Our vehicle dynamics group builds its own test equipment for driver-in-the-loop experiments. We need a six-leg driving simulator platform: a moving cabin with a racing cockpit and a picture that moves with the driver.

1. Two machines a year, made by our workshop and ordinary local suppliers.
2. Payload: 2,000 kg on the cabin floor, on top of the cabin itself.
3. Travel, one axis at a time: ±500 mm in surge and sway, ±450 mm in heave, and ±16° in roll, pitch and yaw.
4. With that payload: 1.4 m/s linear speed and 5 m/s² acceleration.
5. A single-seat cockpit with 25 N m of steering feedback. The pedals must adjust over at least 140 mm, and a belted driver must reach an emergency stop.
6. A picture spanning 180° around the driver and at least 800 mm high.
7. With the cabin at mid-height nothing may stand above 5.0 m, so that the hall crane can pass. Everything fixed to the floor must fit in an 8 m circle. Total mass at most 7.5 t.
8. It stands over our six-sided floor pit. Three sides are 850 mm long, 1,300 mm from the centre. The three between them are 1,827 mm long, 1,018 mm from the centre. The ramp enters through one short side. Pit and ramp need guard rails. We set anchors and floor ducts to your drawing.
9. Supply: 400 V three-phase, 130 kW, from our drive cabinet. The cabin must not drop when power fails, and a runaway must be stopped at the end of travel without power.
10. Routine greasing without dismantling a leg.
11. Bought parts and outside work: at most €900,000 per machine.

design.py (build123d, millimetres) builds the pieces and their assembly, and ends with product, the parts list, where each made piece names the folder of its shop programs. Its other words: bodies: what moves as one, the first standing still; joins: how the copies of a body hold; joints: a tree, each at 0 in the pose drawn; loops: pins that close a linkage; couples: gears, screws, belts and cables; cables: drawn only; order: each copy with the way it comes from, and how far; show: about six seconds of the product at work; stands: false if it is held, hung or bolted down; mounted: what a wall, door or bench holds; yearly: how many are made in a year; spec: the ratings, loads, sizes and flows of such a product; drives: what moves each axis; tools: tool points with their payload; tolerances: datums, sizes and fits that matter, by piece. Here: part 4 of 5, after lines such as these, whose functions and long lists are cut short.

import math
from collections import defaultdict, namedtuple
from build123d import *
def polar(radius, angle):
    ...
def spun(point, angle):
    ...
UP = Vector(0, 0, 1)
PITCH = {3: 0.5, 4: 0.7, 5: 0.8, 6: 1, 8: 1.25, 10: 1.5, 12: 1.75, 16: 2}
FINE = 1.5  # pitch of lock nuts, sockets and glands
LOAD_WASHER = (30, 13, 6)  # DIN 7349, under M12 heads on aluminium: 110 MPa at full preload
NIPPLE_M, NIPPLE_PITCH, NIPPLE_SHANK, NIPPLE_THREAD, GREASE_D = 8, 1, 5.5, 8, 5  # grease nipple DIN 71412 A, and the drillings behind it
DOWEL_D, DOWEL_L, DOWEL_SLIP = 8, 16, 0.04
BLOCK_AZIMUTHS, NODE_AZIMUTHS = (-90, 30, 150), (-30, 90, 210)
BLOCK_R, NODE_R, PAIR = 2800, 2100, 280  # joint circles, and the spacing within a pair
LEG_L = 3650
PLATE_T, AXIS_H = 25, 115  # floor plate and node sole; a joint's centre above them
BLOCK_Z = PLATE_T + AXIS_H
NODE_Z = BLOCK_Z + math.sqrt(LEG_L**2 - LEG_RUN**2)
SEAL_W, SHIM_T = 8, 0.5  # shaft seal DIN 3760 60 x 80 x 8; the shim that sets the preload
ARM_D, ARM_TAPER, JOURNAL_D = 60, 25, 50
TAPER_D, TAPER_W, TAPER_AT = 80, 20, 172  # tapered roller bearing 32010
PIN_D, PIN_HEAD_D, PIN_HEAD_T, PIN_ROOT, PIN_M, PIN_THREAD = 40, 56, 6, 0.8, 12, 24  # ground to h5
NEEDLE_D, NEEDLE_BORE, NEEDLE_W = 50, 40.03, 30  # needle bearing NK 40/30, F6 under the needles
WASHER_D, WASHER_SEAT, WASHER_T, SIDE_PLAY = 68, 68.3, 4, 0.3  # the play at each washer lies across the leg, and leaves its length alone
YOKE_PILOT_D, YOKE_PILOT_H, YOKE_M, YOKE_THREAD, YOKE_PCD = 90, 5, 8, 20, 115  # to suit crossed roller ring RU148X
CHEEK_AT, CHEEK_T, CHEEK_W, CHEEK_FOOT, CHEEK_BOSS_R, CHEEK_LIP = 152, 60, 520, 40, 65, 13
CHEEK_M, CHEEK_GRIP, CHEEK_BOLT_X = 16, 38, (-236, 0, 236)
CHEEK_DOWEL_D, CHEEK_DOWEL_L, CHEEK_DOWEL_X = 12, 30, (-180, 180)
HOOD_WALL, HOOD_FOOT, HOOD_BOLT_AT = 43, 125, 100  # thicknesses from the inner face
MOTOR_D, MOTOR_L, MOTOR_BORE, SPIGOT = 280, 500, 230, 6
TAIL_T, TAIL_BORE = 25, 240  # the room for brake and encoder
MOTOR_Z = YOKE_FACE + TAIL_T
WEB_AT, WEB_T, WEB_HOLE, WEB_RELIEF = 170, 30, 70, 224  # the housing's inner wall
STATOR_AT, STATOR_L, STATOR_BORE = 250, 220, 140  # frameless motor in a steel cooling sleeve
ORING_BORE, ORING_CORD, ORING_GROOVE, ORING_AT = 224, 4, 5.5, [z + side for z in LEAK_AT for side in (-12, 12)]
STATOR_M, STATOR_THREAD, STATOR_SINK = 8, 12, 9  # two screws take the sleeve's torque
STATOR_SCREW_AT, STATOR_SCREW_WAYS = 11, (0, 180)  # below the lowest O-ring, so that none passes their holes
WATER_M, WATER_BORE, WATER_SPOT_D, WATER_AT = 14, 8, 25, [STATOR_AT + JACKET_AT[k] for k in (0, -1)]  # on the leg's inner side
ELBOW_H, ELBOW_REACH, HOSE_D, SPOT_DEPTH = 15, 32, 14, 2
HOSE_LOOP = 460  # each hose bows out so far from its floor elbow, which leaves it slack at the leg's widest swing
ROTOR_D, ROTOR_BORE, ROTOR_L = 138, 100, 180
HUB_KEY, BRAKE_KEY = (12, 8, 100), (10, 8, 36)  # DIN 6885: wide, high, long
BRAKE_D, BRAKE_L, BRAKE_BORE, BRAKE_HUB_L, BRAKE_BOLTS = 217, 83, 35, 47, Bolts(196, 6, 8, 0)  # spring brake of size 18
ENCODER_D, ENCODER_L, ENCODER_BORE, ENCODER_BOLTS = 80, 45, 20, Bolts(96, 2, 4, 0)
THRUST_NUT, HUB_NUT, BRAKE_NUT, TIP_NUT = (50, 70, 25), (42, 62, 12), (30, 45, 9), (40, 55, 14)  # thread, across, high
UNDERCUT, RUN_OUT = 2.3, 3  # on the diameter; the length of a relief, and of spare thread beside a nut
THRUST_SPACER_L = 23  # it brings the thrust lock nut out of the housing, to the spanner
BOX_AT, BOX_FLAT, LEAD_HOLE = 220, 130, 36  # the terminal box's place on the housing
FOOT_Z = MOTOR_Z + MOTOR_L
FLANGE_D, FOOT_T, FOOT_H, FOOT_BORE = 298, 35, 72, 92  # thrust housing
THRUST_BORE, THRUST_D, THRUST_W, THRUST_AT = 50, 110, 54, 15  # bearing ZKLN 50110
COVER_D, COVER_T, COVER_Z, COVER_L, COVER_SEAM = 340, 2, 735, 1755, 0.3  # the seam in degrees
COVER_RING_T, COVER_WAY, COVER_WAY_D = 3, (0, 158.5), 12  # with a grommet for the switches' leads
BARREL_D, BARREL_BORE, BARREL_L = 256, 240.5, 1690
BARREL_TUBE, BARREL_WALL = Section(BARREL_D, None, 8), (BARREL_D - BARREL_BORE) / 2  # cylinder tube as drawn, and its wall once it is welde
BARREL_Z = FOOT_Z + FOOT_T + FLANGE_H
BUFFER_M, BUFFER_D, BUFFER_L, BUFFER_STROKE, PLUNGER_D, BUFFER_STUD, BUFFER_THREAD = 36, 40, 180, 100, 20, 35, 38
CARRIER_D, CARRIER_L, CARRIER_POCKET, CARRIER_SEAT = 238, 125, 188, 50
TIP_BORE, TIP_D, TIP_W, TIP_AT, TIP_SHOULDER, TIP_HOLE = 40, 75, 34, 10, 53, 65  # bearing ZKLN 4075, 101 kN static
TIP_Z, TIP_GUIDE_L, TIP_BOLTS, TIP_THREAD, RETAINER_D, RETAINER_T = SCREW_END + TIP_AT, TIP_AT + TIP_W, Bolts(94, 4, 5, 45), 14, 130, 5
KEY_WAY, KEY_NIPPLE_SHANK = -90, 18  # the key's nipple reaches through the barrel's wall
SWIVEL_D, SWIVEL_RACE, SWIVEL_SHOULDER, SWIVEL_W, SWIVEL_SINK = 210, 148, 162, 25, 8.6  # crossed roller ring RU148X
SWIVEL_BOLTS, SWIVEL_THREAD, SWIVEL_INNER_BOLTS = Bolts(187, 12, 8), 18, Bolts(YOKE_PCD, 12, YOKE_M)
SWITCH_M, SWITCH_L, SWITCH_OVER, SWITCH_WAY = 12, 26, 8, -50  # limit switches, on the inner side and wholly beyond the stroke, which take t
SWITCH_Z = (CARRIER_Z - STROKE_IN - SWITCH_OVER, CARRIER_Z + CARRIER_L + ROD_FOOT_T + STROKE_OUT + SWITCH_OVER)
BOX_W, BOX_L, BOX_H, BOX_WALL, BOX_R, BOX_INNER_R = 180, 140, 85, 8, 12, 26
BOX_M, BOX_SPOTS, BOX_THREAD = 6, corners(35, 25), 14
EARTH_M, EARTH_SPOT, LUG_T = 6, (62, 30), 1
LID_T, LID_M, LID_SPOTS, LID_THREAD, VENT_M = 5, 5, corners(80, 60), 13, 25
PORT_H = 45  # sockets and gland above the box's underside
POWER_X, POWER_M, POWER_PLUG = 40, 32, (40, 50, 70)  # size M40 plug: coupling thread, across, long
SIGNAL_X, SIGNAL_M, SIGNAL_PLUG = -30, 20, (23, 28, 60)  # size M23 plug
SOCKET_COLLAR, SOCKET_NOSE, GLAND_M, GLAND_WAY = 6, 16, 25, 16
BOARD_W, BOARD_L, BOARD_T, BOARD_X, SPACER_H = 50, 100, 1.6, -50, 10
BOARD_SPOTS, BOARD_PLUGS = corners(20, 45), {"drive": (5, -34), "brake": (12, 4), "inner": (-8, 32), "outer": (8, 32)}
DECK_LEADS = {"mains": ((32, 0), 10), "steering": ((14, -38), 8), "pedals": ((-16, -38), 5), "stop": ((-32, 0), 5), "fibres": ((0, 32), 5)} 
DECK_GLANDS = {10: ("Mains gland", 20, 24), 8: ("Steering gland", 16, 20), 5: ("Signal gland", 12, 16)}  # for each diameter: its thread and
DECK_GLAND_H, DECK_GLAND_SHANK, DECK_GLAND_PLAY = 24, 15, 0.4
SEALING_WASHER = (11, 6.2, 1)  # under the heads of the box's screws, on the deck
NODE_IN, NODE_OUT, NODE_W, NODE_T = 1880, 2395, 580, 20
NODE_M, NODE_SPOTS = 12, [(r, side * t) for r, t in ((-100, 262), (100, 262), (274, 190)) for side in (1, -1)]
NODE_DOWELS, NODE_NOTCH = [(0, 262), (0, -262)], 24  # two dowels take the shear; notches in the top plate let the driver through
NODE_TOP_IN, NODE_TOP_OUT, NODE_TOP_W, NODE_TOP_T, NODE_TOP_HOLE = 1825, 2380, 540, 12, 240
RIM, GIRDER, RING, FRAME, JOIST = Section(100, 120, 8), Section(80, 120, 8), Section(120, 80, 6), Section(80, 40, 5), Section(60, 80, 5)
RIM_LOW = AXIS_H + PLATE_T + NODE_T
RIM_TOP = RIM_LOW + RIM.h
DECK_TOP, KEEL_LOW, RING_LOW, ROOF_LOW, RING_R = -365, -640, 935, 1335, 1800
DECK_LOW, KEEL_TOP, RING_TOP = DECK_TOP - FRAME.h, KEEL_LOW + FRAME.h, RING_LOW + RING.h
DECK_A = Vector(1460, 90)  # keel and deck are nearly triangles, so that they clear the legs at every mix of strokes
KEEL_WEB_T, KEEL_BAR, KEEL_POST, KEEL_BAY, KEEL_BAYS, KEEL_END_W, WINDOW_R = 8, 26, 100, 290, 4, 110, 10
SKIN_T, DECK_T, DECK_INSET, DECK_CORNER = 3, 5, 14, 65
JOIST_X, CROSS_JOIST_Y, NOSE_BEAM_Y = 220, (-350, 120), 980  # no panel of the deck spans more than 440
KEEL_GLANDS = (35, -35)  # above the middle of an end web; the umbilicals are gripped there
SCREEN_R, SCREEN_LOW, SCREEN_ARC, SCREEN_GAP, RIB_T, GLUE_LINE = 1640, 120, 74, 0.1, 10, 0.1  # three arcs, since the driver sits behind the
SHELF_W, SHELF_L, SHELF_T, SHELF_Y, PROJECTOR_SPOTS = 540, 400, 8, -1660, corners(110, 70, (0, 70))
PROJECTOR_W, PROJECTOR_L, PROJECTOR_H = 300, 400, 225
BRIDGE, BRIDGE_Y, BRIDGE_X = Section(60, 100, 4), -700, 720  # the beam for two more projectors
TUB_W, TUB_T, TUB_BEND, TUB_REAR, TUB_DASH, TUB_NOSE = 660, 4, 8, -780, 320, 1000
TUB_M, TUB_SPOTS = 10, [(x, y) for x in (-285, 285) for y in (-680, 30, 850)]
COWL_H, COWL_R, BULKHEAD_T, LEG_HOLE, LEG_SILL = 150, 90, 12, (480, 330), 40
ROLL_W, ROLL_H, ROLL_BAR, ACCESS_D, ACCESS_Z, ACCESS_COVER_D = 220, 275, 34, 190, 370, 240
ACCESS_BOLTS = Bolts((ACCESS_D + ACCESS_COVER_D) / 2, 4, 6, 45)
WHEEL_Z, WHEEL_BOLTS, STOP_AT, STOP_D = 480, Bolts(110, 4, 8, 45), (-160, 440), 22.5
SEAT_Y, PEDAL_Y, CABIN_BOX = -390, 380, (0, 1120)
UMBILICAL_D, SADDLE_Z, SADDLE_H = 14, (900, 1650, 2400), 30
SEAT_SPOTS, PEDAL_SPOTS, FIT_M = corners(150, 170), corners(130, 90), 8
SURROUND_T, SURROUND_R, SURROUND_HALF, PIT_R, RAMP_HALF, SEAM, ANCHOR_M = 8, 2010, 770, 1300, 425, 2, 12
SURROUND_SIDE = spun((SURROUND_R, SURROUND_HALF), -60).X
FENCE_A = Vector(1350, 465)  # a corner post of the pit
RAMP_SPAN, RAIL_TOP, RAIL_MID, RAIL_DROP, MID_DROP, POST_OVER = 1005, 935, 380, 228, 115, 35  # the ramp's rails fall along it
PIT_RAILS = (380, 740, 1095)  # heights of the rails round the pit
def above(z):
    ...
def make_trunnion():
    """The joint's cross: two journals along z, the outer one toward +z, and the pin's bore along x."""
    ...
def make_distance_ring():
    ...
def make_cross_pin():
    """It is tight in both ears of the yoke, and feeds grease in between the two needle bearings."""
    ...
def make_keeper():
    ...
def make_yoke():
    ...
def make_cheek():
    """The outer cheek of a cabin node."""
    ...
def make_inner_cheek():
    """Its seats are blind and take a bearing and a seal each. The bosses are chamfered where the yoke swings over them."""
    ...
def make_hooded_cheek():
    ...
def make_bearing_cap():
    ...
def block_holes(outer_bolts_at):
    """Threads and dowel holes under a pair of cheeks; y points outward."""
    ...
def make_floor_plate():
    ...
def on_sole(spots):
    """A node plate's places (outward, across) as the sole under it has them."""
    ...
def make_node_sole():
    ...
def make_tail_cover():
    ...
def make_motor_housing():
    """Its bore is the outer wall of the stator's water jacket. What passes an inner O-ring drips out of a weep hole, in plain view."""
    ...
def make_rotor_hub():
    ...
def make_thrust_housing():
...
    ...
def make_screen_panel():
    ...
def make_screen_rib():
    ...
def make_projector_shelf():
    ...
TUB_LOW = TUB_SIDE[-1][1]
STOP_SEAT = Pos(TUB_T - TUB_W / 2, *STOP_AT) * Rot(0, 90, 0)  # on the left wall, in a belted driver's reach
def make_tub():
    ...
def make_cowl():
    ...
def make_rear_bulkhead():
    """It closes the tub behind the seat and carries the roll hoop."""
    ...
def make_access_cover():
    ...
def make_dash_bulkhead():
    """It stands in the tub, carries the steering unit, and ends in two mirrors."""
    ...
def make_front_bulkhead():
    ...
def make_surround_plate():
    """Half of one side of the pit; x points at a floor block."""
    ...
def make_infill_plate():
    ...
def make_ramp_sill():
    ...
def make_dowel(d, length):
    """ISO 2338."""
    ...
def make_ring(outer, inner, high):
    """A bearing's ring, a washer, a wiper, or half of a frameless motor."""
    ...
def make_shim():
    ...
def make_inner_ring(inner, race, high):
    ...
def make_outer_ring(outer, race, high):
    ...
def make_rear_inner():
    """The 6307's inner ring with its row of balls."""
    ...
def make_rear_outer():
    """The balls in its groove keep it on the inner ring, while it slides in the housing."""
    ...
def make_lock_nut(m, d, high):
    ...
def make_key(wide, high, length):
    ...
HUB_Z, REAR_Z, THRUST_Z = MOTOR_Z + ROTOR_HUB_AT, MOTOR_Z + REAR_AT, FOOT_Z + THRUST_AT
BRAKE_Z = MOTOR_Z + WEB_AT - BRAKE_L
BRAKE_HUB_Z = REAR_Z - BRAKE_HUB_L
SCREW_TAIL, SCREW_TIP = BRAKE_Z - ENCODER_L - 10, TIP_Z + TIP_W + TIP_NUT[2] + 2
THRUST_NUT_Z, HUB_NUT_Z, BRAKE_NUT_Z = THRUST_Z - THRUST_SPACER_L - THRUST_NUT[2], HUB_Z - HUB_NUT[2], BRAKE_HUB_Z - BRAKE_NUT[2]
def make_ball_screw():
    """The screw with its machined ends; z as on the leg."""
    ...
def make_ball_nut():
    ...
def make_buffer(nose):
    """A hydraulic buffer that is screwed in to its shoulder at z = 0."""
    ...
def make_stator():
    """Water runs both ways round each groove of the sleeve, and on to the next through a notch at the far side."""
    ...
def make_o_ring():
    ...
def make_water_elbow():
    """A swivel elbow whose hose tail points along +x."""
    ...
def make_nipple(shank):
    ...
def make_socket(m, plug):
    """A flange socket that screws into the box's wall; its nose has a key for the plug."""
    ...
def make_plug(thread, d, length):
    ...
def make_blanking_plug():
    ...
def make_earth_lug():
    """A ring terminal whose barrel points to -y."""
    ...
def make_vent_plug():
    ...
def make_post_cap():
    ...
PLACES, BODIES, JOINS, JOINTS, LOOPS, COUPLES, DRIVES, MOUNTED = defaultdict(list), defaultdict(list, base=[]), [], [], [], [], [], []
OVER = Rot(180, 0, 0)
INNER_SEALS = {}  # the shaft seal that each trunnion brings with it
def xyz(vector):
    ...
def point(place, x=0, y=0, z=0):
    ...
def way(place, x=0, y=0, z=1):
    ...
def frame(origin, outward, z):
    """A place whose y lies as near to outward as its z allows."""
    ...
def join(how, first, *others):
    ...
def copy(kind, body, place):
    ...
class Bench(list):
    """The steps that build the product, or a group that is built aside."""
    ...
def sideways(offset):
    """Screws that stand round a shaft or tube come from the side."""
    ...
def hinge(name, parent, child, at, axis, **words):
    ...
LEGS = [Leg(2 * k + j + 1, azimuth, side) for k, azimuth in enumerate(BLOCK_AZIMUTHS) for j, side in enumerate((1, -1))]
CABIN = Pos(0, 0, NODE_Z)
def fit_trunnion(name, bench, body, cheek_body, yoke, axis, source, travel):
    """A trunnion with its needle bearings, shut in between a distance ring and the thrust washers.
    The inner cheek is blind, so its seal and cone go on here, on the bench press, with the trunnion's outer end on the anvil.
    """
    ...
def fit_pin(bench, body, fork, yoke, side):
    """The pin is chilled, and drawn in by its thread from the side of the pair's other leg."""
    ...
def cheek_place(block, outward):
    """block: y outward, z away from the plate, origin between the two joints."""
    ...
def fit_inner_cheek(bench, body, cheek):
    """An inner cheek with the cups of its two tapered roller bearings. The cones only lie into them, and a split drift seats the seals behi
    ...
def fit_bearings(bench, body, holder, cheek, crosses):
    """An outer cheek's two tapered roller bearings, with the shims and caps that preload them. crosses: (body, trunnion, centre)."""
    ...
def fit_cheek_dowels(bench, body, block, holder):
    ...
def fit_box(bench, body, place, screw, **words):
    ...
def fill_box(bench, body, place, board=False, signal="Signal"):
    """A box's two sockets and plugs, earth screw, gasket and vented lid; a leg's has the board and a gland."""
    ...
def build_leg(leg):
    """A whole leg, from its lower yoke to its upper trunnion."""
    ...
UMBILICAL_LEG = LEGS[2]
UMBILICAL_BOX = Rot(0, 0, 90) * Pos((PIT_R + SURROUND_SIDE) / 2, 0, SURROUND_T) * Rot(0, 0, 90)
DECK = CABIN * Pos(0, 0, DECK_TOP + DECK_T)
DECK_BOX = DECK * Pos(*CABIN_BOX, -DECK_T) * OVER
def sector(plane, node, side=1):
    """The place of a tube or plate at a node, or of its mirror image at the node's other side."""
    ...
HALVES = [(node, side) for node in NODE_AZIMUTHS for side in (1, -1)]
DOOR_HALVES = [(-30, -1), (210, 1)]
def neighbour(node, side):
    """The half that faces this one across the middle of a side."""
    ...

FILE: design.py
def build_frame():
    """The cabin's frame, TIG welded in a jig from the keel up."""
    bench = Bench()

    def put(kind, plane, node=0, side=1, z=0, source=UP, travel=150):
        return bench.put(kind, "cabin", CABIN * Pos(0, 0, z) * sector(plane, node, side), source if bench else None, travel)

    def halves(kind, plane, where=HALVES):
        return {half: put(kind, plane, *half) for half in where}

    def sides(kind, plane, nodes=NODE_AZIMUTHS, z=0):
        """One for each side between two nodes, found under both of its halves."""
        return {half: name for node in nodes for name in [put(kind, plane, node, z=z)] for half in ((node, 1), neighbour(node, 1))}

    def nodes(kind, plane, z=0):
        return {(node, side): name for node in NODE_AZIMUTHS for name in [put(kind, plane, node, z=z)] for side in (1, -1)}

    def weld(first, *others):
        for pair in sorted({(first[half], other[half]) for other in others for half in first if half in other}):
            join("weld", *pair)

    closed = NODE_AZIMUTHS[:2]
    keel, keel_end = (kind(name, cut.plane, z=KEEL_LOW + FRAME.h / 2)
                      for kind, name, cut in ((sides, "Long frame beam", FRAME_LONG), (nodes, "Short frame beam", FRAME_SHORT)))
    web, end_web = sides("Keel web", KEEL_WEB_PLANE), nodes("Keel end web", END_WEB_PLANE)
    deck, deck_end = (kind(name, cut.plane, z=DECK_LOW + FRAME.h / 2)
                      for kind, name, cut in ((sides, "Long frame beam", FRAME_LONG), (nodes, "Short frame beam", FRAME_SHORT)))
    weld(keel, keel_end)
    weld(deck, deck_end)
    weld(web, keel, deck)
    weld(end_web, keel_end, deck_end)
    noses = [put("Nose beam", NOSE_BEAM.plane, z=low + FRAME.h / 2, travel=300) for low in (KEEL_LOW, DECK_LOW)]
    for nose, beam in zip(noses, (keel, deck)):
        join("weld", nose, beam[90, 1], beam[90, -1])
    joists = [noses[1]]
    for side, half in ((1, (-30, 1)), (-1, (90, 1))):
        long = bench.put("Long joist", "cabin", CABIN * upright(Vector(side * JOIST_X, 0), Vector(0, 1)).location, UP, 300)
        crosses = [put(kind, cut.plane, 90 - 90 * side, side) for kind, cut in zip(("Cross joist", "Short joist"), CROSS_JOISTS)]
        join("weld", long, deck[210, 1], keel[210, 1], *noses, *crosses)
        join("weld", deck[half], *crosses)
        joists += [long, *crosses]
    beams = {half: put("Perforated beam", BEAM_PLANE, *half, source=-way(sector(BEAM_PLANE, *half), 1, 0, 0)) for half in HALVES}
    struts = halves("Belly strut", BELLY_STRUT.plane)
    posts = {half: put("Door post", DOOR_POST.plane, *half, source=Vector(0, -1, 0)) for half in DOOR_HALVES}
    floor = put("Deck", above(DECK_TOP + DECK_T / 2))
    join("weld", floor, *joists, *sorted({*deck.values(), *deck_end.values()}))
    weld(halves("Door web", DOOR_PLANE, DOOR_HALVES), posts, deck)
    weld(beams, keel, deck)
    weld(posts, keel)
    weld(struts, deck, deck_end)
    node_panel, side_panel, middle_panel = nodes("Node panel", NODE_FACET), halves("Side panel", SIDE_FACET), sides("Middle panel", MIDDLE_FACET, closed)
    cross, rim, middle = nodes("Rim cross beam", RIM_CROSS.plane), halves("Rim side beam", RIM_SIDE.plane), sides("Rim middle beam", RIM_MIDDLE.plane, closed)
    weld(rim, cross, middle, struts, posts, beams, halves("Rim cap", RIM_CAP_PLANE, DOOR_HALVES))
    weld(node_panel, cross, struts, deck_end)
    weld(side_panel, rim, struts, beams)
    weld(middle_panel, middle, beams, deck)

    under = {(node, side): name for node in NODE_AZIMUTHS for side in (1, -1)
             for name in ([put("Node plate", Plane((NODE_R, 0, RIM_LOW - NODE_T / 2)), node,
                               source=spun((1, 0), node))] if side > 0 else [f"Node plate-{len(PLACES['Node plate'])}"])}
    girders, ends = halves("Node girder", NODE_GIRDER.plane), nodes("Node end beam", NODE_END.plane)
    tops = nodes("Node top plate", Plane((NODE_R, 0, RIM_TOP + NODE_TOP_T / 2)))
    weld(girders, cross, ends, under, tops)
    weld(cross, under, tops)
    weld(ends, under, tops)

    peaks, steep, slant = halves("Peak strut", PEAK_STRUT.plane), halves("Steep strut", STEEP_STRUT.plane), halves("Slant strut", SLANT_STRUT.plane)
    node_posts, outriggers = halves("Node post", NODE_POST.plane), halves("Outrigger strut", OUTRIGGER.plane)
    weld(rim, peaks, steep, slant, node_posts)
    weld(tops, outriggers)
    ring = nodes("Ring segment", Plane((0, 0, RING_LOW + RING.h / 2), spun((1, 0), -60), UP))
    weld(ring, peaks, steep, slant, node_posts, outriggers, {(node, 1): ring[neighbour(node, 1)] for node in NODE_AZIMUTHS})
    weld({half: put("Apex gusset", LATTICE_PLANE, *half, source=spun((1, 0), half[0] + 30 * half[1])) for half in HALVES}, steep, slant)

    rafters = [nodes("Node rafter", NODE_RAFTER.plane), halves("Corner rafter", CORNER_RAFTER.plane), halves("Outer diagonal", OUTER_DIAGONAL.plane),
               halves("Inner diagonal", INNER_DIAGONAL.plane), halves("Middle rafter", DOOR_RAFTER.plane)]
    weld(ring, *rafters)
    short, side_roof, middle_roof = nodes("Short roof beam", ROOF_SHORT.plane), halves("Side roof beam",
                                                                                       ROOF_SIDE.plane), sides("Middle roof beam", ROOF_MIDDLE.plane)
    weld(short, *rafters[:2])
    weld(side_roof, short, middle_roof, *rafters[2:4])
    weld(middle_roof, rafters[4])
    # The screen comes in through the open roof, before the bridge and its shelves, and stays masked while these are welded and the frame is painted
    bays = [(CABIN * Rot(0, 0, azimuth - SCREEN_ARC / 2), [xyz(spun((-850, 0), azimuth)), [0, 0, 1500]])
            for azimuth in (90 - SCREEN_ARC, 90, 90 + SCREEN_ARC)]
    lows, highs = ([bench.put("Screen rib", "cabin", turn * Pos(0, 0, z), path=[[0, 0, clear], *path]) for turn, path in bays]
                   for z, clear in ((RIM_TOP + RIB_T / 2, 2 * RIB_T), (RING_TOP - RIB_T / 2, -2 * RIB_T)))
    for (turn, path), low, high, beam, arc in zip(bays, lows, highs, (middle[-30, 1], rim[90, 1], middle[90, 1]), (ring[node, 1] for node in NODE_AZIMUTHS)):
        join("weld", low, beam)
        join("weld", high, arc)
        join("glue", bench.put("Screen panel", "cabin", turn * Pos(0, 0, SCREEN_LOW), path=path), low, high)

    bridge = put("Roof bridge", ROOF_BRIDGE.plane)
    join("weld", bridge, short[-30, 1], short[210, 1])
    shelves = [bench.put("Projector shelf", "cabin", PROJECTORS[0] * Pos(0, 0, -SHELF_T / 2), path=[[0, 0, 10], [0, -600, 0]]),
               *[bench.put("Projector shelf", "cabin", place * Pos(0, 0, -SHELF_T / 2), path=[[0, 0, -20], [0, 700, 0], [0, 0, 500]])
                 for place in PROJECTORS[1:]]]
    join("weld", shelves[0], ring[-30, 1], ring[210, 1], bench.put("Guard hoop", "cabin", CABIN * Pos(0, -RING_R, RING_TOP + SHELF_T), UP, 50))
    join("weld", bridge, *shelves[1:])
    return bench


PROJECTORS = [CABIN * Pos(0, SHELF_Y, RING_TOP + SHELF_T),
              *[CABIN * Pos(side * BRIDGE_X, BRIDGE_Y, BRIDGE_MID - BRIDGE.h / 2 - SHELF_T) * Rot(0, 0, 50 * side) * Rot(0, 180, 0) * Pos(0, 60)
                for side in (1, -1)]]
KEEL_WAY = CABIN * sector(END_WEB_PLANE, 90)
ASTERN = Rot(90, 0, 0)  # a plate across the tub, its z looking back
DASH = DECK * Pos(0, TUB_DASH + BULKHEAD_T / 2) * ASTERN
WHEEL = DASH * Pos(0, WHEEL_Z, BULKHEAD_T / 2)


def fit_out(bench):
    """Tub, controls, projectors and the cabin's terminal box."""
    aside, ahead = Bench(), Vector(0, 1, 0)
    tub, rear = aside.put("Tub", "cabin", DECK), DECK * Pos(0, TUB_REAR - BULKHEAD_T / 2) * ASTERN
    dash = aside.put("Dash bulkhead", "cabin", DASH, UP, 600)
    cowl = aside.put("Cowl", "cabin", DECK * Pos(0, (TUB_DASH + BULKHEAD_T + TUB_NOSE) / 2, TUB_LOW + COWL_H) * OVER, UP, 50)
    front = aside.put("Front bulkhead", "cabin", DECK * Pos(0, TUB_NOSE + BULKHEAD_T / 2) * ASTERN, ahead, 50)
    join("weld", tub, dash, cowl, front, aside.put("Rear bulkhead", "cabin", rear, -ahead, 50))
    join("weld", cowl, dash, front)
    cover = rear * Pos(0, ACCESS_Z, (BULKHEAD_T + TUB_T) / 2)
    aside.put("Access cover", "cabin", cover, -ahead, 20)
    aside.screws(ACCESS_BOLTS.m, 16, "cabin", cover * Pos(0, 0, TUB_T / 2), ACCESS_BOLTS.spots)
    motor, wheel = aside.unit([("Steering motor", "cabin", WHEEL), ("Steering wheel", "steering wheel", WHEEL)], UP, 300)
    aside.screws_up(WHEEL_BOLTS.m, 25, "cabin", WHEEL * Pos(0, 0, -BULKHEAD_T), WHEEL_BOLTS.spots, reach=lambda offset: [UP * (200 - WHEEL_Z), ahead * 1200])
    join("clamp", aside.put("Stop button", "cabin", DECK * STOP_SEAT, path=[[60, 0, 0], [0, 0, 300]]), tub)
    bench.append({"group": "tub", "steps": aside})
    bench.step(["@tub"], path=[[0, 0, 300], [0, 150, 0], [0, 0, 1720]])
    bench.screws(TUB_M, 25, "cabin", DECK * Pos(0, 0, TUB_T), TUB_SPOTS,
                 reach=lambda offset: [Vector(-offset.X, 0, 100), Vector(0, -350 - offset.Y, 0), UP * 1800])
    bench.step([copy("Tub nut", "cabin", DECK * Pos(x, y, -DECK_T) * OVER) for x, y in TUB_SPOTS], -UP, 30)
    bench.put("Pedal set", "cabin", DECK * Pos(0, PEDAL_Y, TUB_T), path=[[0, 0, 50], [0, -450 - PEDAL_Y, 0], [0, 0, 700]])
    bench.put("Seat", "cabin", DECK * Pos(0, SEAT_Y, TUB_T), path=[[0, 0, 720], [0, 600, 0], [0, 0, 1100]])
    bench.screws_up(FIT_M, 25, "cabin", DECK * Pos(0, 0, -DECK_T), COCKPIT_SCREWS)
    for place in PROJECTORS:
        bench.put("Projector", "cabin", place, way(place, 0, 1, 0), 450)
        bench.screws_up(FIT_M, 20, "cabin", place * Pos(0, 0, -SHELF_T), PROJECTOR_SPOTS)
    over_box = DECK * Pos(*CABIN_BOX)
    bench.put("Cabin box", "cabin", DECK_BOX, -UP, 30)
    bench.step([copy("Sealing washer", "cabin", over_box * Pos(*spot)) for spot in BOX_SPOTS], UP, 10)
    bench.screws(BOX_M, 16, "cabin", over_box * Pos(0, 0, SEALING_WASHER[2]), BOX_SPOTS)
    bench.step([copy(DECK_GLANDS[d][0], "cabin", over_box * Pos(*spot)) for spot, d in DECK_LEADS.values()], UP, 30)
    fill_box(bench, "cabin", DECK_BOX, signal="Hybrid")
    bench.step([copy("Cable gland", "cabin", KEEL_WAY * Pos(0, KEEL_MID + z, KEEL_WEB_T / 2)) for z in KEEL_GLANDS], ahead, 70)
    hinge("steering", "cabin", "steering wheel", WHEEL.position, way(WHEEL), range=[-180, 180])
    DRIVES.append({"joint": "steering", "by": [motor, wheel], "rated": 25, "peak": 32, "speed": 1500})


def anchored(bench, kind, place):
    """A plate that the foundation's anchors hold down."""
    MOUNTED.append(bench.put(kind, "base", place, UP if bench else None, 60))
    return MOUNTED[-1]


def build_floor(bench):
    """Pit surround, fence and ramp rails; the posts are MIG welded to the plates."""
    lying = Plane((0, 0, SURROUND_T / 2))
    plates = {((azimuth + 60 * side + 30) % 360 - 30, -side): anchored(bench, "Surround plate", sector(lying, azimuth, side))
              for azimuth in BLOCK_AZIMUTHS for side in (1, -1)}
    for node in NODE_AZIMUTHS[:2]:
        anchored(bench, "Infill plate", Rot(0, 0, node) * Pos((PIT_R + SURROUND_SIDE) / 2, 0, SURROUND_T / 2))
    ramp = NODE_AZIMUTHS[2]

    def post(size, place, *feet):
        name = bench.put(("Tall post", "Middle post", "Low post")[size], "base", place * POSTS[size].plane.location, UP, 50)
        join("weld", name, *feet)
        caps.append((name, place * Pos(0, 0, SURROUND_T + POSTS[size].length)))
        return name

    def rail(kind, place, *ends):
        join("weld", bench.put(kind, "base", place, UP, 100), *ends)

    caps = []
    corner = {half: post(0, sector(Plane(FENCE_A), *half) * (OVER if half[1] < 0 else Location()), plates[half])
              for half in HALVES}
    middle = {node: post(0, Rot(0, 0, node) * Pos(FENCE_MID) * Rot(0, 0, 60), plates[node, 1], plates[neighbour(node, 1)]) for node in NODE_AZIMUTHS}
    sills = {side: anchored(bench, "Ramp sill", Rot(0, 0, ramp) * Pos(0, side * FENCE_A.Y, SURROUND_T / 2)) for side in (1, -1)}
    for side in (1, -1):
        line = Rot(0, 0, ramp) * Pos(FENCE_A.X, side * FENCE_A.Y)
        row = [corner[ramp, side], *[post(k, line * Pos(k * RAMP_SPAN, 0), sills[side]) for k in (1, 2)]]
        for kind, cut, z, drop in (("Ramp knee rail", RAMP_RAILS[1], RAIL_MID, MID_DROP), ("Ramp handrail", RAMP_RAILS[0], RAIL_TOP, RAIL_DROP)):
            for k in (0, 1):
                rail(kind, line * Pos(k * RAMP_SPAN, 0, z - k * drop) * cut.plane.location, *row[k:k + 2])
    for z in PIT_RAILS:  # round every side but the ramp's
        for node in NODE_AZIMUTHS[:2]:
            rail("Short rail", Pos(0, 0, z) * sector(SHORT_RAIL.plane, node), corner[node, 1], corner[node, -1])
        for half in HALVES:
            node = half[0] if half[1] > 0 else neighbour(*half)[0]
            rail("Long rail", Pos(0, 0, z) * sector(LONG_RAIL.plane, *half), corner[half], middle[node])
    for name, place in caps:
        join("press", bench.put("Post cap", "base", place, UP, 25), name)
    for leg in LEGS:
        fit_box(bench, "base", leg.floor_box, 14)
    fit_box(bench, "base", UMBILICAL_BOX, 14, signal="Hybrid")


def build_all():
    """Screws are of class 10.9 and go in with thread locker. Edges are broken, and welded groups painted, before anything is fitted to them."""
    bench = Bench()
    build_floor(bench)
    for azimuth in BLOCK_AZIMUTHS:
        block, pair = frame(spun((BLOCK_R, 0, BLOCK_Z), azimuth), spun((1, 0), azimuth), UP), [leg for leg in LEGS if leg.azimuth == azimuth]
        fit_cheek_dowels(bench, "base", block, anchored(bench, "Floor plate", block * Pos(0, 0, -BLOCK_Z)))
        bench.step([copy("Water elbow", "base", place) for leg in pair for place in leg.floor_elbows], UP, 20)
        aside, inner, outer = Bench(), cheek_place(block, -1), cheek_place(block, 1)
        holder = fit_inner_cheek(aside, "base", inner)
        crosses = [(leg.cross, fit_trunnion(f"lower trunnion {leg.number}", aside, leg.cross, "base", leg.frame, leg.low_axis, leg.low_axis, 60), leg.low)
                   for leg in pair]
        hooded = aside.put("Hooded cheek", "base", outer, way(outer), 60)
        join("press", holder, *[INNER_SEALS[trunnion] for _, trunnion, _ in crosses])
        fit_bearings(aside, "base", hooded, outer, crosses)
        bench.group(f"floor block {azimuth}", aside, UP, 40)
        bench.screws(CHEEK_M, 60, "base", block * Pos(0, 0, CHEEK_GRIP - AXIS_H), block_holes(HOOD_BOLT_AT)[0])
    for leg in LEGS:  # crane and props hold the legs until the cabin is bolted on; the props aren't drawn
        bench.group(f"leg {leg.number}", build_leg(leg), leg.along, 400)
        fit_pin(bench, leg.barrel, leg.fork, leg.frame, -leg.side)
    blocks = [frame(spun((NODE_R, 0, NODE_Z), node), spun((1, 0), node), -UP) for node in NODE_AZIMUTHS]
    for node, block in zip(NODE_AZIMUTHS, blocks):
        aside, inner, outer, crosses = Bench(), cheek_place(block, -1), cheek_place(block, 1), [leg.upper for leg in LEGS if leg.node == node]
        holder = fit_inner_cheek(aside, "cabin", inner)
        bench.group(f"inner cheek {node}", aside, way(inner), 60)
        join("press", holder, *[INNER_SEALS[trunnion] for _, trunnion, _ in crosses])
        fit_bearings(bench, "cabin", bench.put("Cheek", "cabin", outer, way(outer), 60), outer, crosses)
        aside = Bench()
        face = block * Pos(0, 0, -AXIS_H - PLATE_T)
        sole = aside.put("Node sole", "cabin", face)
        fit_cheek_dowels(aside, "cabin", block, sole)
        join("press", sole, *aside.step([copy("Cheek dowel", "cabin", face * Pos(*spot, -CHEEK_DOWEL_L / 2)) for spot in on_sole(NODE_DOWELS)], UP, CHEEK_DOWEL_L))
        bench.group(f"node sole {node}", aside, UP, 40)
        bench.screws(CHEEK_M, 60, "cabin", block * Pos(0, 0, CHEEK_GRIP - AXIS_H), block_holes(CHEEK_T / 2)[0],
                     reach=lambda offset: sideways(offset.project_to_line(way(block, 0, 1, 0))))
    cabin = build_frame()
    fit_out(cabin)
    bench.group("cabin", cabin, UP, 1000)
    for node in NODE_AZIMUTHS:  # the screws pass through the aluminium and hold in the steel soles
        seat, outward = CABIN * Rot(0, 0, node) * Pos(NODE_R, 0, RIM_LOW), spun((600, 0), node)
        bench.step([copy("Load washer", "cabin", seat * Pos(*spot)) for spot in NODE_SPOTS], path=[[0, 0, 10], xyz(outward)])
        bench.screws(NODE_M, 50, "cabin", seat * Pos(0, 0, LOAD_WASHER[2]), NODE_SPOTS, reach=lambda offset: [outward])
    return bench


ORDER = build_all()


# ---------------------------------------------------------------- cables


def run(d, finish, *stations):
    """stations: (body, place, point, direction), the last two in that place's coordinates."""
    return {"d": d, "finish": finish, "through": [[body, xyz(point(place, *at)), xyz(way(place, *to).normalized())] for body, place, at, to in stations]}


def plug_end(name):
    x, _, _ = PORTS[name]
    return x, -BOX_L / 2 - SOCKET_COLLAR - (POWER_PLUG if name == "power" else SIGNAL_PLUG)[2], PORT_H


def earth_lead(body, box):
    """From the power socket's earth pin to the box's own earth screw."""
    return run(6, "green rubber", (body, box, (POWER_X + 6, BOX_WALL - BOX_L / 2, PORT_H - 8), (0, 1, 0)),
               (body, box, (EARTH_SPOT[0], EARTH_SPOT[1] - 18, BOX_WALL + 3.5), (0, 1, 0)))

def leg_cables(leg):
    body, box, tube, wall, out = leg.barrel, leg.box, leg.frame, BOX_WALL - BOX_L / 2, -leg.side
    floor, pins, hole_z = Rot(0, 0, leg.azimuth) * Pos(BLOCK_R, 0), BOX_WALL + SPACER_H + BOARD_T + 12, MOTOR_Z + BOX_AT
    plugs = {name: (BOARD_X + x, y, pins) for name, (x, y) in BOARD_PLUGS.items()}
    cables = []
    for name, d, wide in (("power", 22, 400), ("signal", 10, 370)):
        cables.append(run(d, SHEATH, (body, box, plug_end(name), (0, -1, 0)), (body, tube, (out * 170, 170 - d, 150 + d), (out, -0.3, -0.2)),
                          ("base", floor, (-120, leg.side * (wide + 40), 90), (-1, 0, -0.6)),
                          ("base", floor, (-400, leg.side * (wide - 40), PLATE_T + d / 2 + 2), (-1, -0.6 * leg.side, 0)),
                          ("base", leg.floor_box, plug_end(name), (0, 1, 0))))
    for elbow, floor_elbow in zip(leg.elbows, leg.floor_elbows):  # cooling water, flow and return
        cables.append(run(HOSE_D, SHEATH, (body, elbow, (ELBOW_REACH, 0, ELBOW_H), (1, 0, 0)), ("base", floor_elbow, (HOSE_LOOP, 0, 250), (0, 0, -1)),
                          ("base", floor_elbow, (160, 0, 65), (-1, 0, -0.4)), ("base", floor_elbow, (ELBOW_REACH, 0, ELBOW_H), (-1, 0, 0))))
    for x in (-2, 5, 12):  # U, V, W
        cables.append(run(6, "black rubber", (body, box, (POWER_X + x - 5, wall, PORT_H), (0, 1, 0)), (body, box, (x, 0, 2), (0, 0, -1)),
                          (body, tube, (-x, BOX_FLAT - 18, hole_z), (0, -1, 0)), (body, tube, (-x, 88, MOTOR_Z + STATOR_AT), (0, 0, 1))))
    cables += [earth_lead(body, box), earth_lead("base", leg.floor_box)]
    cables.append(run(3, "black rubber", (body, box, (SIGNAL_X, wall, PORT_H + 4), (0, 1, 0)), (body, box, (2, 9, 2), (0, 0, -1)),
                      (body, tube, (-2, BOX_FLAT - 18, hole_z + 9), (0, -1, 0)),
                      (body, tube, (-2, 100, MOTOR_Z + STATOR_AT), (0, 0, 1))))  # the winding's thermistor
    down, web, gap = (0, 0, -1), MOTOR_Z + WEB_AT, (BRAKE_D + TAIL_BORE) / 4
    cables.append(run(5, "black rubber", (body, box, (SIGNAL_X + 3, wall, PORT_H), (0, 1, 0)), (body, box, (-8, -2, 6), down),
                      (body, tube, (3, gap, web + WEB_T), down),
                      (body, tube, (3, gap, BRAKE_Z), down), (body, tube, (0, ENCODER_D / 2, BRAKE_Z - ENCODER_L + 12), (0, -1, 0))))
    cables.append(run(4.5, "black rubber", (body, box, plugs["brake"], (0, 0, 1)), (body, box, (-10, 6, pins), down), (body, box, (-7, 5, 4), down),
                      (body, tube, (-3, gap, web + WEB_T), down), (body, tube, (-3, gap, BRAKE_Z - 4), down), (body, tube, (-12, 76, BRAKE_Z), (0, 0, 1))))
    cables.append(run(4, "black rubber", (body, box, (SIGNAL_X - 3, wall, PORT_H), (0, 1, 0)), (body, box, plugs["drive"], down)))
    for x, z, end in zip((-2.2, 2.2), SWITCH_Z, ("inner", "outer")):
        start, round_z = BARREL_BORE / 2 + 0.5 + SWITCH_L, BARREL_Z + 20 + 2 * x
        cables.append(run(4, SHEATH, (body, tube, (*polar(start, SWITCH_WAY), z), (*polar(1, SWITCH_WAY), 0)),
                          (body, tube, (*polar(start + 12, SWITCH_WAY + 3 + x), z - 20), down),
                          (body, tube, (*polar(start + 12, SWITCH_WAY + 6 + 3 * x), round_z + 30), down),
                          *[(body, tube, (*polar(COVER_WAY[1], a), round_z), (*polar(1, a + 90), 0)) for a in range(SWITCH_WAY + 25, 90, 25)],
                          (body, tube, (x, COVER_WAY[1], FOOT_Z + FOOT_T + 25), down), (body, tube, (x, COVER_WAY[1], FOOT_Z), down),
                          (body, box, (-x, BOX_L / 2 + 30, PORT_H), (0, -1, 0)), (body, box, (-x, -wall - 2, PORT_H), (0, -1, 0)),
                          (body, box, plugs[end], down)))
    return cables


def cabin_cables():
    leg, cables, hole = UMBILICAL_LEG, [earth_lead("base", UMBILICAL_BOX), earth_lead("cabin", DECK_BOX)], DECK * Pos(*CABIN_BOX)
    floor = Rot(0, 0, leg.azimuth) * Pos(BLOCK_R, 0)
    for name, x, gland in zip(("power", "signal"), (-12, 12), KEEL_GLANDS):
        cables.append(run(UMBILICAL_D, SHEATH, ("base", UMBILICAL_BOX, plug_end(name), (0, -1, 0)), ("base", Location(), (700, 2050 + 2 * x, 8), (1, 0.1, 0)),
                          ("base", floor, (60 + 2 * x, 800, 8), (1, -0.6, 0)), (leg.barrel, leg.frame, (x - 90, 270, 620), (0.6, -0.2, 1)),
                          *[(leg.barrel, leg.frame, (x, (COVER_D + SADDLE_H) / 2, z + end), (0, 0, 1)) for z in SADDLE_Z for end in (-20, 20)],
                          (leg.barrel, leg.frame, (x, 260, 2900), (0, 0.5, 1)), ("cabin", CABIN, (250 + 2 * x, 2750, -420), (-1, 0.2, 0)),
                          *[("cabin", KEEL_WAY, (0, KEEL_MID + gland, out), (0, 0, -1)) for out in (150, -15)], ("cabin", DECK_BOX, plug_end(name), (0, 1, 0))))

    def lead(name, socket_x, finish, *stations):
        """From a socket in the cabin's box up through its gland, and on."""
        spot, d = DECK_LEADS[name]
        return run(d, finish, ("cabin", DECK_BOX, (socket_x, BOX_WALL - BOX_L / 2, PORT_H), (0, 1, 0)),
                   *[("cabin", hole, (*spot, z), (0, 0, 1)) for z in (-DECK_GLAND_SHANK, DECK_GLAND_H)], *stations)

    astern = (0, -1, 0)
    cables.append(lead("steering", POWER_X - 10, "black rubber", ("cabin", DECK, (-10, TUB_NOSE, 200), (-0.2, -1, 0.6)),
                       ("cabin", DECK, (-200, PEDAL_Y + 250, 310), astern),
                       ("cabin", DECK, (-170, TUB_DASH - 20, 310), astern), ("cabin", WHEEL, (0, -75, 80), (0, 1, 0))))
    cables.append(lead("pedals", SIGNAL_X, "black rubber", ("cabin", DECK, (-16, TUB_NOSE, 70), astern), ("cabin", DECK, (0, PEDAL_Y + 120, TUB_T + 15), astern)))
    cables.append(lead("stop", SIGNAL_X - 5, "black rubber", ("cabin", hole, (-62, 0, 54), (-1, 0, 0)), ("cabin", hole, (-200, 0, 8), (-1, 0, 0)),
                       ("cabin", DECK, (-345, TUB_NOSE + 20, 30), (-0.4, -1, 0)),
                       *[("cabin", DECK, (-400, y, 8), astern) for y in (TUB_NOSE - 200, STOP_AT[0] + 200)],
                       ("cabin", DECK, (-420, STOP_AT[0], STOP_AT[1] - 60), (0, 0, 1)),
                       ("cabin", DECK * STOP_SEAT, (0, 0, -TUB_T - 40), (0, 0, 1))))
    node = CABIN * Rot(0, 0, -30)
    for name, socket_x, high in (("mains", POWER_X, 0), ("fibres", SIGNAL_X + 5, 14)):  # the projectors' mains, and their three fibres
        ((x, y), d), side_z = DECK_LEADS[name], PROJECTOR_H / 2 + high
        cables.append(lead(name, socket_x, SHEATH, ("cabin", hole, (x + 45, y, 70), (1, 0, 0)), ("cabin", hole, (200, 0, 8 + high), (1, 0, 0)),
                           ("cabin", DECK, (348, TUB_NOSE + 20, 30 + high), (0.4, -1, 0)),
                           ("cabin", DECK, (420, TUB_NOSE - 250, 8 + high), (0.5, -1, 0)),
                           ("cabin", node, (DECK_A.X - 150, 0, DECK_TOP + DECK_T + 8 + high), (1, -0.5, 0)),
                           ("cabin", node, (DECK_A.X, -50, DECK_TOP + 70 + 2 * high), (1, -0.3, 1.3)),
                           ("cabin", node, (1790, high - 200, RIM_LOW), (0.2, 0, 1)), ("cabin", node, (1715, high - 170, RING_LOW), (-0.2, 0, 1)),
                           ("cabin", PROJECTORS[1], (0, -PROJECTOR_L / 2, side_z), (0, 1, 0))))
        for first, second, side in ((1, 2, 1), (2, 0, -1)):
            cables.append(run(d, SHEATH, ("cabin", PROJECTORS[first], (side * PROJECTOR_W / 2, 100, side_z), (side, 0, 0)),
                              ("cabin", PROJECTORS[second], (-PROJECTOR_W / 2, 100, side_z), (1, 0, 0))))
    return cables


def strokes(surge=0, sway=0, heave=0, roll=0, pitch=0, yaw=0, steering=0):
    """The six strokes for a pose of the cabin, as the controller works them out."""
    pose = Pos(sway, surge, heave) * CABIN * Rot(pitch, roll, yaw) * CABIN.inverse()
    return {"steering": steering, **{f"leg {leg.number}": round((point(pose, *leg.high) - leg.low).length - LEG_L, 1) for leg in LEGS}}


# ---------------------------------------------------------------- the list of pieces

YELLOW, SHEATH, BLACK = "#f2b60c paint", "#e3a90e plastic", "black plastic"
S355, CRMO, IRON, AL, AL_SHEET = "structural steel S355", "alloy steel 42CrMo4", "ductile iron", "aluminium 6061-T6", "aluminium 5052-H32"
MADE = {
    (S355, YELLOW): ["Floor plate", "Node sole", "Cheek", "Inner cheek", "Bearing cap", "Keeper", "Tail cover", "Thrust housing", "Barrel", "Barrel flange",
                     "Gland", "Surround plate", "Infill plate",
                     "Ramp sill", "Tall post", "Middle post", "Low post", "Short rail", "Long rail", "Ramp handrail", "Ramp knee rail"],
    (S355, "steel"): ["Rod foot", "Rod plug", "Nut carrier", "Clamp ring", "Rotor hub", "Distance ring", "Thrust spacer", "Tip retainer"],
    (S355, "#f2b60c"): ["Rod"],
    (CRMO, YELLOW): ["Trunnion"],
    ("case-hardening steel 16MnCr5", "steel"): ["Cross pin"],
    (IRON, YELLOW): ["Yoke", "Hooded cheek"],
    ("phosphor bronze", "bronze"): ["Guide key", "Rod bush"],
    (AL, "aluminium"): ["Tip guide"],
    ("rubber EPDM", "black rubber"): ["Box gasket"],
    ("FR4", "green plastic"): ["Leg board"],
    ("aluminium 6061-T4", YELLOW): ["Guard hoop"],
    (AL, YELLOW): ["Motor housing", "Rod head", "Terminal box", "Cabin box", "Box lid", "Cover ring", "Rim cross beam", "Rim side beam", "Rim middle beam", "Rim cap",
                   "Short frame beam", "Long frame beam",
                   "Short roof beam", "Side roof beam", "Middle roof beam", "Node girder", "Node end beam", "Node plate", "Node top plate", "Belly strut",
                   "Door post", "Door web",
                   "Peak strut", "Steep strut", "Slant strut", "Apex gusset", "Node post", "Outrigger strut", "Node rafter", "Corner rafter", "Outer diagonal",
                   "Inner diagonal",
                   "Middle rafter", "Long joist", "Cross joist", "Roof bridge", "Ring segment", "Perforated beam", "Keel web", "Keel end web", "Screen rib",
                   "Projector shelf", "Short joist", "Nose beam", "Seam strap",
                   "Rear bulkhead", "Dash bulkhead", "Front bulkhead"],
    (AL_SHEET, YELLOW): ["Barrel cover", "Cover cone", "Cover band", "Node panel", "Side panel", "Middle panel", "Deck", "Tub", "Cowl", "Access cover"],
    (AL_SHEET, "#f4f4f0 paint"): ["Screen panel"],
}


def thread(male, d, pitch, start, end, spots=((0, 0),)):
    return [{"male": male, "d": d, "pitch": pitch, "from": [x, y, start], "to": [x, y, end]} for x, y in spots]


def bought(name, grams, finish="steel", material="steel", **words):
    return {"bought": name, "grams": grams, "finish": finish, "material": material, **words}


def pair(name, **parts):
    return {kind.replace("_", " "): bought(name, *sizes[:-1], **sizes[-1]) for kind, sizes in parts.items()}


SCREWS = sorted(kind for kind in PLACES if kind.startswith("Screw"))
MOTOR = "frameless servo motor 230 x 220 with water cooling sleeve, 400 V, 90 Nm 40 A rated, 190 Nm 86 A peak, 2440 rpm"
BALL_SCREW = "ball screw 63 x 32 with preloaded flange nut and machined ends"
BUFFER = "hydraulic safety shock absorber M36 x 1.5, stroke 100, 2100 J, 23.5 kN"
CONNECTORS = (("Power", "M40 power, 630 V 70 A,", POWER_M, POWER_PLUG, 180, 420), ("Signal", "M23 signal, 17 poles,", SIGNAL_M, SIGNAL_PLUG, 60, 130),
              ("Hybrid", "M23 hybrid, 4 optical fibres and 8 poles,", SIGNAL_M, SIGNAL_PLUG, 60, 130))
BOUGHT = {
    **{kind: {"bought": "ISO4762 " + kind.split()[1]} for kind in SCREWS},
    "Dowel": {"bought": f"ISO2338 {DOWEL_D}x{DOWEL_L}"},
    "Cheek dowel": {"bought": f"ISO2338 {CHEEK_DOWEL_D}x{CHEEK_DOWEL_L}"},
    "Tub nut": {"bought": f"ISO7040 M{TUB_M}"},
    "Shim": bought("laminated bearing shim 68 x 80 x 0.5, peeled to set the preload", 5),
    "Shaft seal": bought("shaft seal DIN 3760 A 60 x 80 x 8", 30, "black rubber", "rubber NBR"),
    **pair("tapered roller bearing 32010, 50 x 80 x 20, packed with grease", Taper_bearing_cone=(220, {}), Taper_bearing_cup=(150, {})),
    "Needle bearing": bought("needle roller bearing NK 40/30, 40 x 50 x 30, packed with grease", 125),
    "Thrust washer": bought("bronze thrust washer 40 x 68 x 4", 80, "bronze", "phosphor bronze"),
    **pair("axial angular contact ball bearing ZKLN 50110-2Z, 50 x 110 x 54", Thrust_bearing_inner=(900, {}), Thrust_bearing_outer=(1600, {})),
    **pair("ball bearing 6307-2RS, 35 x 80 x 21", Rear_bearing_inner=(200, {}), Rear_bearing_outer=(260, {})),
    "Wave spring": bought("wave spring for bearing preload 71 x 79, 4 free and 2 fitted, 300 N", 12, material="spring steel"),
    "Support washer": bought("support washer DIN 988 S 35 x 45 x 2.5", 12),
    "Load washer": bought("heavy washer DIN 7349, 13 x 30 x 6", 26),
    **pair("axial angular contact ball bearing ZKLN 4075-2Z, 40 x 75 x 34", Tip_bearing_inner=(230, {}), Tip_bearing_outer=(380, {})),
    **pair("sealed crossed roller bearing RU148X, 90 x 210 x 25", Swivel_outer=(2900, {}),
           Swivel_inner=(2000, {"threads": thread(False, YOKE_M, PITCH[YOKE_M], 0, SWIVEL_W, SWIVEL_INNER_BOLTS.spots)})),
    **pair(MOTOR, Motor_rotor=(9500, {}),
           Motor_stator=(36000, {"threads": [{"male": False, "d": STATOR_M, "pitch": PITCH[STATOR_M], "from": xyz((*polar(MOTOR_BORE / 2, angle), STATOR_SCREW_AT)),
                                              "to": xyz((*polar(MOTOR_BORE / 2 - STATOR_THREAD, angle), STATOR_SCREW_AT))} for angle in STATOR_SCREW_WAYS]})),
    "Jacket seal": {"bought": f"ORING {ORING_BORE}x{ORING_CORD}", "material": "rubber EPDM"},
    "Water elbow": bought("swivel hose elbow M14 x 1.5, bore 8", 70, "brass", "brass", threads=thread(True, WATER_M, FINE, -WATER_M, 0)),
    **pair(BALL_SCREW, Ball_nut=(9500, {}),
           Ball_screw=(47500, {"threads": thread(True, THRUST_NUT[0], FINE, THRUST_NUT_Z - RUN_OUT, THRUST_Z - THRUST_SPACER_L + RUN_OUT)
                               + thread(True, HUB_NUT[0], FINE, HUB_NUT_Z - RUN_OUT, HUB_Z) + thread(True, BRAKE_NUT[0], FINE, BRAKE_NUT_Z - RUN_OUT, BRAKE_HUB_Z)
                               + thread(True, TIP_NUT[0], FINE, TIP_Z + TIP_W, SCREW_TIP)})),
    **{kind: bought(f"slotted nut M{m} x 1.5 with a locking screw", grams, threads=thread(False, m, FINE, 0, high))
       for kind, (m, _, high), grams in (("Thrust lock nut", THRUST_NUT, 350), ("Hub lock nut", HUB_NUT, 120), ("Brake lock nut", BRAKE_NUT, 45),
                                         ("Tip lock nut", TIP_NUT, 110))},
    "Hub key": bought("parallel key DIN 6885 A 12 x 8 x 100", 73),
    "Brake key": bought("parallel key DIN 6885 A 10 x 8 x 36", 21),
    **pair("spring-applied brake with hand release, size 18, 235 Nm holding, 24 V 85 W",
           Brake=(12000, "blackened steel", {"threads": thread(False, 4, PITCH[4], 0, 10, ENCODER_BOLTS.spots)}), Brake_disc=(1400, {})),
    **pair("hollow-shaft multi-turn absolute encoder, EnDat, 5 V, bore 20 with clamp collar", Encoder=(450, BLACK, {}), Encoder_hub=(150, {})),
    "Guide ring": bought("guide tape 25 x 2.5, PTFE with bronze", 120, "brown plastic", "PTFE", flexible=True),
    "Tip guide ring": bought("guide tape 25 x 1.5, PTFE with bronze", 60, "brown plastic", "PTFE", flexible=True),
    "Lower buffer": bought(BUFFER + ", front collar", 1400, "blackened steel", threads=thread(True, BUFFER_M, FINE, CARRIER_SEAT - BUFFER_L, 0)),
    "Upper buffer": bought(BUFFER + ", rear stud", 1500, "blackened steel", threads=thread(True, BUFFER_M, FINE, -BUFFER_STUD, 0)),
    **{kind: bought(f"grease nipple DIN 71412 A M8 x 1, shank {shank}", grams, threads=thread(True, NIPPLE_M, NIPPLE_PITCH, -shank, 0))
       for kind, shank, grams in (("Grease nipple", NIPPLE_SHANK, 5), ("Key nipple", KEY_NIPPLE_SHANK, 9))},
    "Wiper": bought("rod wiper 200 x 212 x 10, metal-cased polyurethane", 90, BLACK, "TPU"),
    "Limit switch": bought("inductive limit switch M12 x 1, 4 mm, 24 V, PNP, normally closed", 25, threads=thread(True, SWITCH_M, 1, 0, BARREL_WALL - 0.5)),
    **{f"{name} socket": bought(f"keyed {text} socket, thread M{m} x 1.5", grams, YELLOW, "zinc",
                                threads=thread(True, m, FINE, -BOX_WALL, 0) + thread(True, plug[0], 1, SOCKET_COLLAR, SOCKET_COLLAR + SOCKET_NOSE))
       for name, text, m, plug, grams, _ in CONNECTORS},
    **{f"{name} plug": bought(f"keyed {text} plug", grams, YELLOW, "zinc", threads=thread(False, plug[0], 1, 0, SOCKET_NOSE))
       for name, text, _, plug, _, grams in CONNECTORS},
    "Cable gland": bought("cable gland M25 x 1.5 with an insert to suit its cables", 30, SHEATH, "PA6", threads=thread(True, GLAND_M, FINE, -BOX_WALL, 0)),
    "Grommet": bought("cable grommet 9 x 12 for a 3 mm wall", 1, "black rubber", "rubber EPDM"),
    **{kind: bought(f"cable gland M{m} x 1.5, IP68, with strain relief, O-ring and long thread, for a lead of {d}", 2 * m, "steel", "brass",
                    threads=thread(True, m, FINE, -DECK_GLAND_SHANK, 0)) for d, (kind, m, _) in DECK_GLANDS.items()},
    "Sealing washer": bought("bonded sealing washer M6, 6.2 x 11 x 1", 0.4),
    "Louvre": bought("louvred push-in plug 50 with filter gauze", 8, SHEATH, "TPE"),
    "Port plug": bought("blind push-in plug 25", 3, SHEATH, "TPE"),
    "Blanking plug": bought("blanking plug M25 x 1.5", 8, SHEATH, "PA6", threads=thread(True, GLAND_M, FINE, -BOX_WALL, 0)),
    "Earth lug": bought("ring terminal M6, 10 mm2", 4, "copper", "copper"),
    "Vent plug": bought("pressure balance plug M25 x 1.5", 20, BLACK, "PA6", threads=thread(True, VENT_M, FINE, -LID_T, 0)),
    "Spacer": bought("hexagon spacer M3 x 10, male and female", 2, "brass", "brass",
                     threads=thread(True, 3, PITCH[3], -6, 0) + thread(False, 3, PITCH[3], SPACER_H, SPACER_H - 7)),
    "Cable saddle": bought("twin cable saddle 2 x 14, clamping, with strain relief", 35, SHEATH, "PA6"),
    "Post cap": bought("ribbed tube insert 40 x 40", 12, SHEATH, "LDPE"),
    "Projector": bought("simulation projector with lens shift and fibre input, 230 V 700 W", 19000, SHEATH, "ABS",
                        threads=thread(False, FIT_M, PITCH[FIT_M], 0, 16, PROJECTOR_SPOTS)),
    "Seat": bought("racing seat with harness", 14000, SHEATH, "PC",
                   threads=thread(False, FIT_M, PITCH[FIT_M], 0, 20, SEAT_SPOTS)),
    "Pedal set": bought("pedal set with load cells, 5 V", 9000, "blackened steel", threads=thread(False, FIT_M, PITCH[FIT_M], 0, 20, PEDAL_SPOTS)),
    **pair("direct-drive steering servo with wheel and driver, 25 Nm, 230 V 450 W", Steering_wheel=(2200, BLACK, {}),
           Steering_motor=(11000, "blackened steel", {"threads": thread(False, WHEEL_BOLTS.m, PITCH[WHEEL_BOLTS.m], 0, 16, WHEEL_BOLTS.spots)})),
    "Stop button": bought("emergency stop button 22 mm, two channels, with its clamp nut", 90, "red plastic", "PC"),
}


def copies(kind, piece):
    return [place * piece for place in PLACES[kind]]


if __name__ == "__main__":
    assembly = Compound(children=[
        *copies("Surround plate", make_surround_plate()),  # Surround plate
        *copies("Infill plate", make_infill_plate()),  # Infill plate
        *copies("Tall post", make_tall_post()),  # Tall post
        *copies("Ramp sill", make_ramp_sill()),  # Ramp sill
        *copies("Middle post", make_middle_post()),  # Middle post
        *copies("Low post", make_low_post()),  # Low post
        *copies("Ramp knee rail", make_ramp_knee_rail()),  # Ramp knee rail
        *copies("Ramp handrail", make_ramp_handrail()),  # Ramp handrail
        *copies("Short rail", make_short_rail()),  # Short rail
        *copies("Long rail", make_long_rail()),  # Long rail
        *copies("Terminal box", make_terminal_box()),  # Terminal box
        *copies("Cabin box", make_cabin_box()),  # Cabin box
        *copies("Box gasket", make_box_gasket()),  # Box gasket
        *copies("Box lid", make_box_lid()),  # Box lid
        *copies("Floor plate", make_floor_plate()),  # Floor plate
        *copies("Inner cheek", make_inner_cheek()),  # Inner cheek
        *copies("Trunnion", make_trunnion()),  # Trunnion
        *copies("Distance ring", make_distance_ring()),  # Distance ring
        *copies("Hooded cheek", make_hooded_cheek()),  # Hooded cheek
        *copies("Bearing cap", make_bearing_cap()),  # Bearing cap
        *copies("Thrust housing", make_thrust_housing()),  # Thrust housing
        *copies("Clamp ring", make_clamp_ring()),  # Clamp ring
        *copies("Rotor hub", make_rotor_hub()),  # Rotor hub
        *copies("Motor housing", make_motor_housing()),  # Motor housing
        *copies("Tail cover", make_tail_cover()),  # Tail cover
        *copies("Yoke", make_yoke()),  # Yoke
        *copies("Nut carrier", make_nut_carrier()),  # Nut carrier
        *copies("Tip guide", make_tip_guide()),  # Tip guide
        *copies("Tip retainer", make_tip_retainer()),  # Tip retainer
        *copies("Thrust spacer", make_thrust_spacer()),  # Thrust spacer
        *copies("Rod", make_rod()),  # Rod
        *copies("Rod foot", make_rod_foot()),  # Rod foot
        *copies("Rod plug", make_rod_plug()),  # Rod plug
        *copies("Cover ring", make_cover_ring()),  # Cover ring
        *copies("Barrel", make_barrel()),  # Barrel
        *copies("Barrel flange", make_barrel_flange()),  # Barrel flange
        *copies("Guide key", make_guide_key()),  # Guide key
        *copies("Gland", make_gland()),  # Gland
        *copies("Rod bush", make_rod_bush()),  # Rod bush
        *copies("Barrel cover", make_barrel_cover()),  # Barrel cover
        *copies("Cover cone", make_cover_cone()),  # Cover cone
        *copies("Seam strap", make_seam_strap()),  # Seam strap
        *copies("Cover band", make_cover_band()),  # Cover band
        *copies("Leg board", make_leg_board()),  # Leg board
        *copies("Rod head", make_rod_head()),  # Rod head
        *copies("Cross pin", make_cross_pin()),  # Cross pin
        *copies("Keeper", make_keeper()),  # Keeper
        *copies("Cheek", make_cheek()),  # Cheek
        *copies("Node sole", make_node_sole()),  # Node sole
        *copies("Long frame beam", make_long_frame_beam()),  # Long frame beam
        *copies("Short frame beam", make_short_frame_beam()),  # Short frame beam
        *copies("Keel web", make_keel_web()),  # Keel web
        *copies("Keel end web", make_keel_end_web()),  # Keel end web
        *copies("Long joist", make_long_joist()),  # Long joist
        *copies("Cross joist", make_cross_joist()),  # Cross joist
        *copies("Short joist", make_short_joist()),  # Short joist
        *copies("Nose beam", make_nose_beam()),  # Nose beam
        *copies("Perforated beam", make_perforated_beam()),  # Perforated beam
        *copies("Belly strut", make_belly_strut()),  # Belly strut
        *copies("Door post", make_door_post()),  # Door post
        *copies("Deck", make_deck()),  # Deck
        *copies("Door web", make_door_web()),  # Door web
        *copies("Node panel", make_node_panel()),  # Node panel
        *copies("Side panel", make_side_panel()),  # Side panel
        *copies("Middle panel", make_middle_panel()),  # Middle panel
        *copies("Rim cross beam", make_rim_cross_beam()),  # Rim cross beam
        *copies("Rim side beam", make_rim_side_beam()),  # Rim side beam
        *copies("Rim middle beam", make_rim_middle_beam()),  # Rim middle beam
        *copies("Rim cap", make_rim_cap()),  # Rim cap
        *copies("Node plate", make_node_plate()),  # Node plate
        *copies("Node girder", make_node_girder()),  # Node girder
        *copies("Node end beam", make_node_end_beam()),  # Node end beam
        *copies("Node top plate", make_node_top_plate()),  # Node top plate
        *copies("Peak strut", make_peak_strut()),  # Peak strut
        *copies("Steep strut", make_steep_strut()),  # Steep strut
        *copies("Slant strut", make_slant_strut()),  # Slant strut
        *copies("Node post", make_node_post()),  # Node post
        *copies("Outrigger strut", make_outrigger_strut()),  # Outrigger strut
        *copies("Ring segment", make_ring_segment()),  # Ring segment
        *copies("Apex gusset", make_apex_gusset()),  # Apex gusset
        *copies("Node rafter", make_node_rafter()),  # Node rafter
        *copies("Corner rafter", make_corner_rafter()),  # Corner rafter
        *copies("Outer diagonal", make_outer_diagonal()),  # Outer diagonal
        *copies("Inner diagonal", make_inner_diagonal()),  # Inner diagonal
        *copies("Middle rafter", make_middle_rafter()),  # Middle rafter
        *copies("Short roof beam", make_short_roof_beam()),  # Short roof beam
        *copies("Side roof beam", make_side_roof_beam()),  # Side roof beam
        *copies("Middle roof beam", make_middle_roof_beam()),  # Middle roof beam
        *copies("Roof bridge", make_roof_bridge()),  # Roof bridge
        *copies("Projector shelf", make_projector_shelf()),  # Projector shelf
        *copies("Guard hoop", make_guard_hoop()),  # Guard hoop
        *copies("Screen rib", make_screen_rib()),  # Screen rib
        *copies("Screen panel", make_screen_panel()),  # Screen panel
        *copies("Tub", make_tub()),  # Tub
        *copies("Dash bulkhead", make_dash_bulkhead()),  # Dash bulkhead
        *copies("Cowl", make_cowl()),  # Cowl
        *copies("Front bulkhead", make_front_bulkhead()),  # Front bulkhead
        *copies("Rear bulkhead", make_rear_bulkhead()),  # Rear bulkhead
        *copies("Access cover", make_access_cover()),  # Access cover
        *copies("Post cap", make_post_cap()),  # Post cap
        *copies("Power socket", make_socket(POWER_M, POWER_PLUG)),  # Power socket
        *copies("Power plug", make_plug(*POWER_PLUG)),  # Power plug
        *copies("Signal socket", make_socket(SIGNAL_M, SIGNAL_PLUG)),  # Signal socket
        *copies("Signal plug", make_plug(*SIGNAL_PLUG)),  # Signal plug
        *copies("Hybrid socket", make_socket(SIGNAL_M, SIGNAL_PLUG)),  # Hybrid socket
        *copies("Hybrid plug", make_plug(*SIGNAL_PLUG)),  # Hybrid plug
        *copies("Earth lug", make_earth_lug()),  # Earth lug
        *copies("Blanking plug", make_blanking_plug()),  # Blanking plug
        *copies("Vent plug", make_vent_plug()),  # Vent plug
        *copies("Cheek dowel", make_dowel(CHEEK_DOWEL_D, CHEEK_DOWEL_L)),  # Cheek dowel
        *copies("Taper bearing cone", make_inner_ring(JOURNAL_D, 64, TAPER_W)),  # Taper bearing cone
        *copies("Taper bearing cup", make_outer_ring(TAPER_D, 64, TAPER_W)),  # Taper bearing cup
        *copies("Shaft seal", make_ring(TAPER_D, ARM_D, SEAL_W)),  # Shaft seal
        *copies("Needle bearing", make_ring(NEEDLE_D, NEEDLE_BORE, NEEDLE_W)),  # Needle bearing
        *copies("Thrust washer", make_ring(WASHER_D, PIN_D + 0.4, WASHER_T)),  # Thrust washer
        *copies("Shim", make_shim()),  # Shim
        *copies("Dowel", make_dowel(DOWEL_D, DOWEL_L)),  # Dowel
        *copies("Thrust bearing inner", make_inner_ring(THRUST_BORE, 76, THRUST_W)),  # Thrust bearing inner
        *copies("Thrust bearing outer", make_outer_ring(THRUST_D, 76, THRUST_W)),  # Thrust bearing outer
        *copies("Lower buffer", make_buffer(CARRIER_SEAT)),  # Lower buffer
        *copies("Upper buffer", make_buffer(BUFFER_L - BUFFER_STUD)),  # Upper buffer
        *copies("Grease nipple", make_nipple(NIPPLE_SHANK)),  # Grease nipple
        *copies("Key nipple", make_nipple(KEY_NIPPLE_SHANK)),  # Key nipple
        *copies("Ball screw", make_ball_screw()),  # Ball screw
        *copies("Ball nut", make_ball_nut()),  # Ball nut
        *copies("Thrust lock nut", make_lock_nut(*THRUST_NUT)),  # Thrust lock nut
        *copies("Hub key", make_key(*HUB_KEY)),  # Hub key
        *copies("Motor rotor", make_ring(ROTOR_D, ROTOR_BORE, ROTOR_L)),  # Motor rotor
        *copies("Hub lock nut", make_lock_nut(*HUB_NUT)),  # Hub lock nut
        *copies("Rear bearing inner", make_rear_inner()),  # Rear bearing inner
        *copies("Rear bearing outer", make_rear_outer()),  # Rear bearing outer
        *copies("Motor stator", make_stator()),  # Motor stator
        *copies("Jacket seal", make_o_ring()),  # Jacket seal
        *copies("Water elbow", make_water_elbow()),  # Water elbow
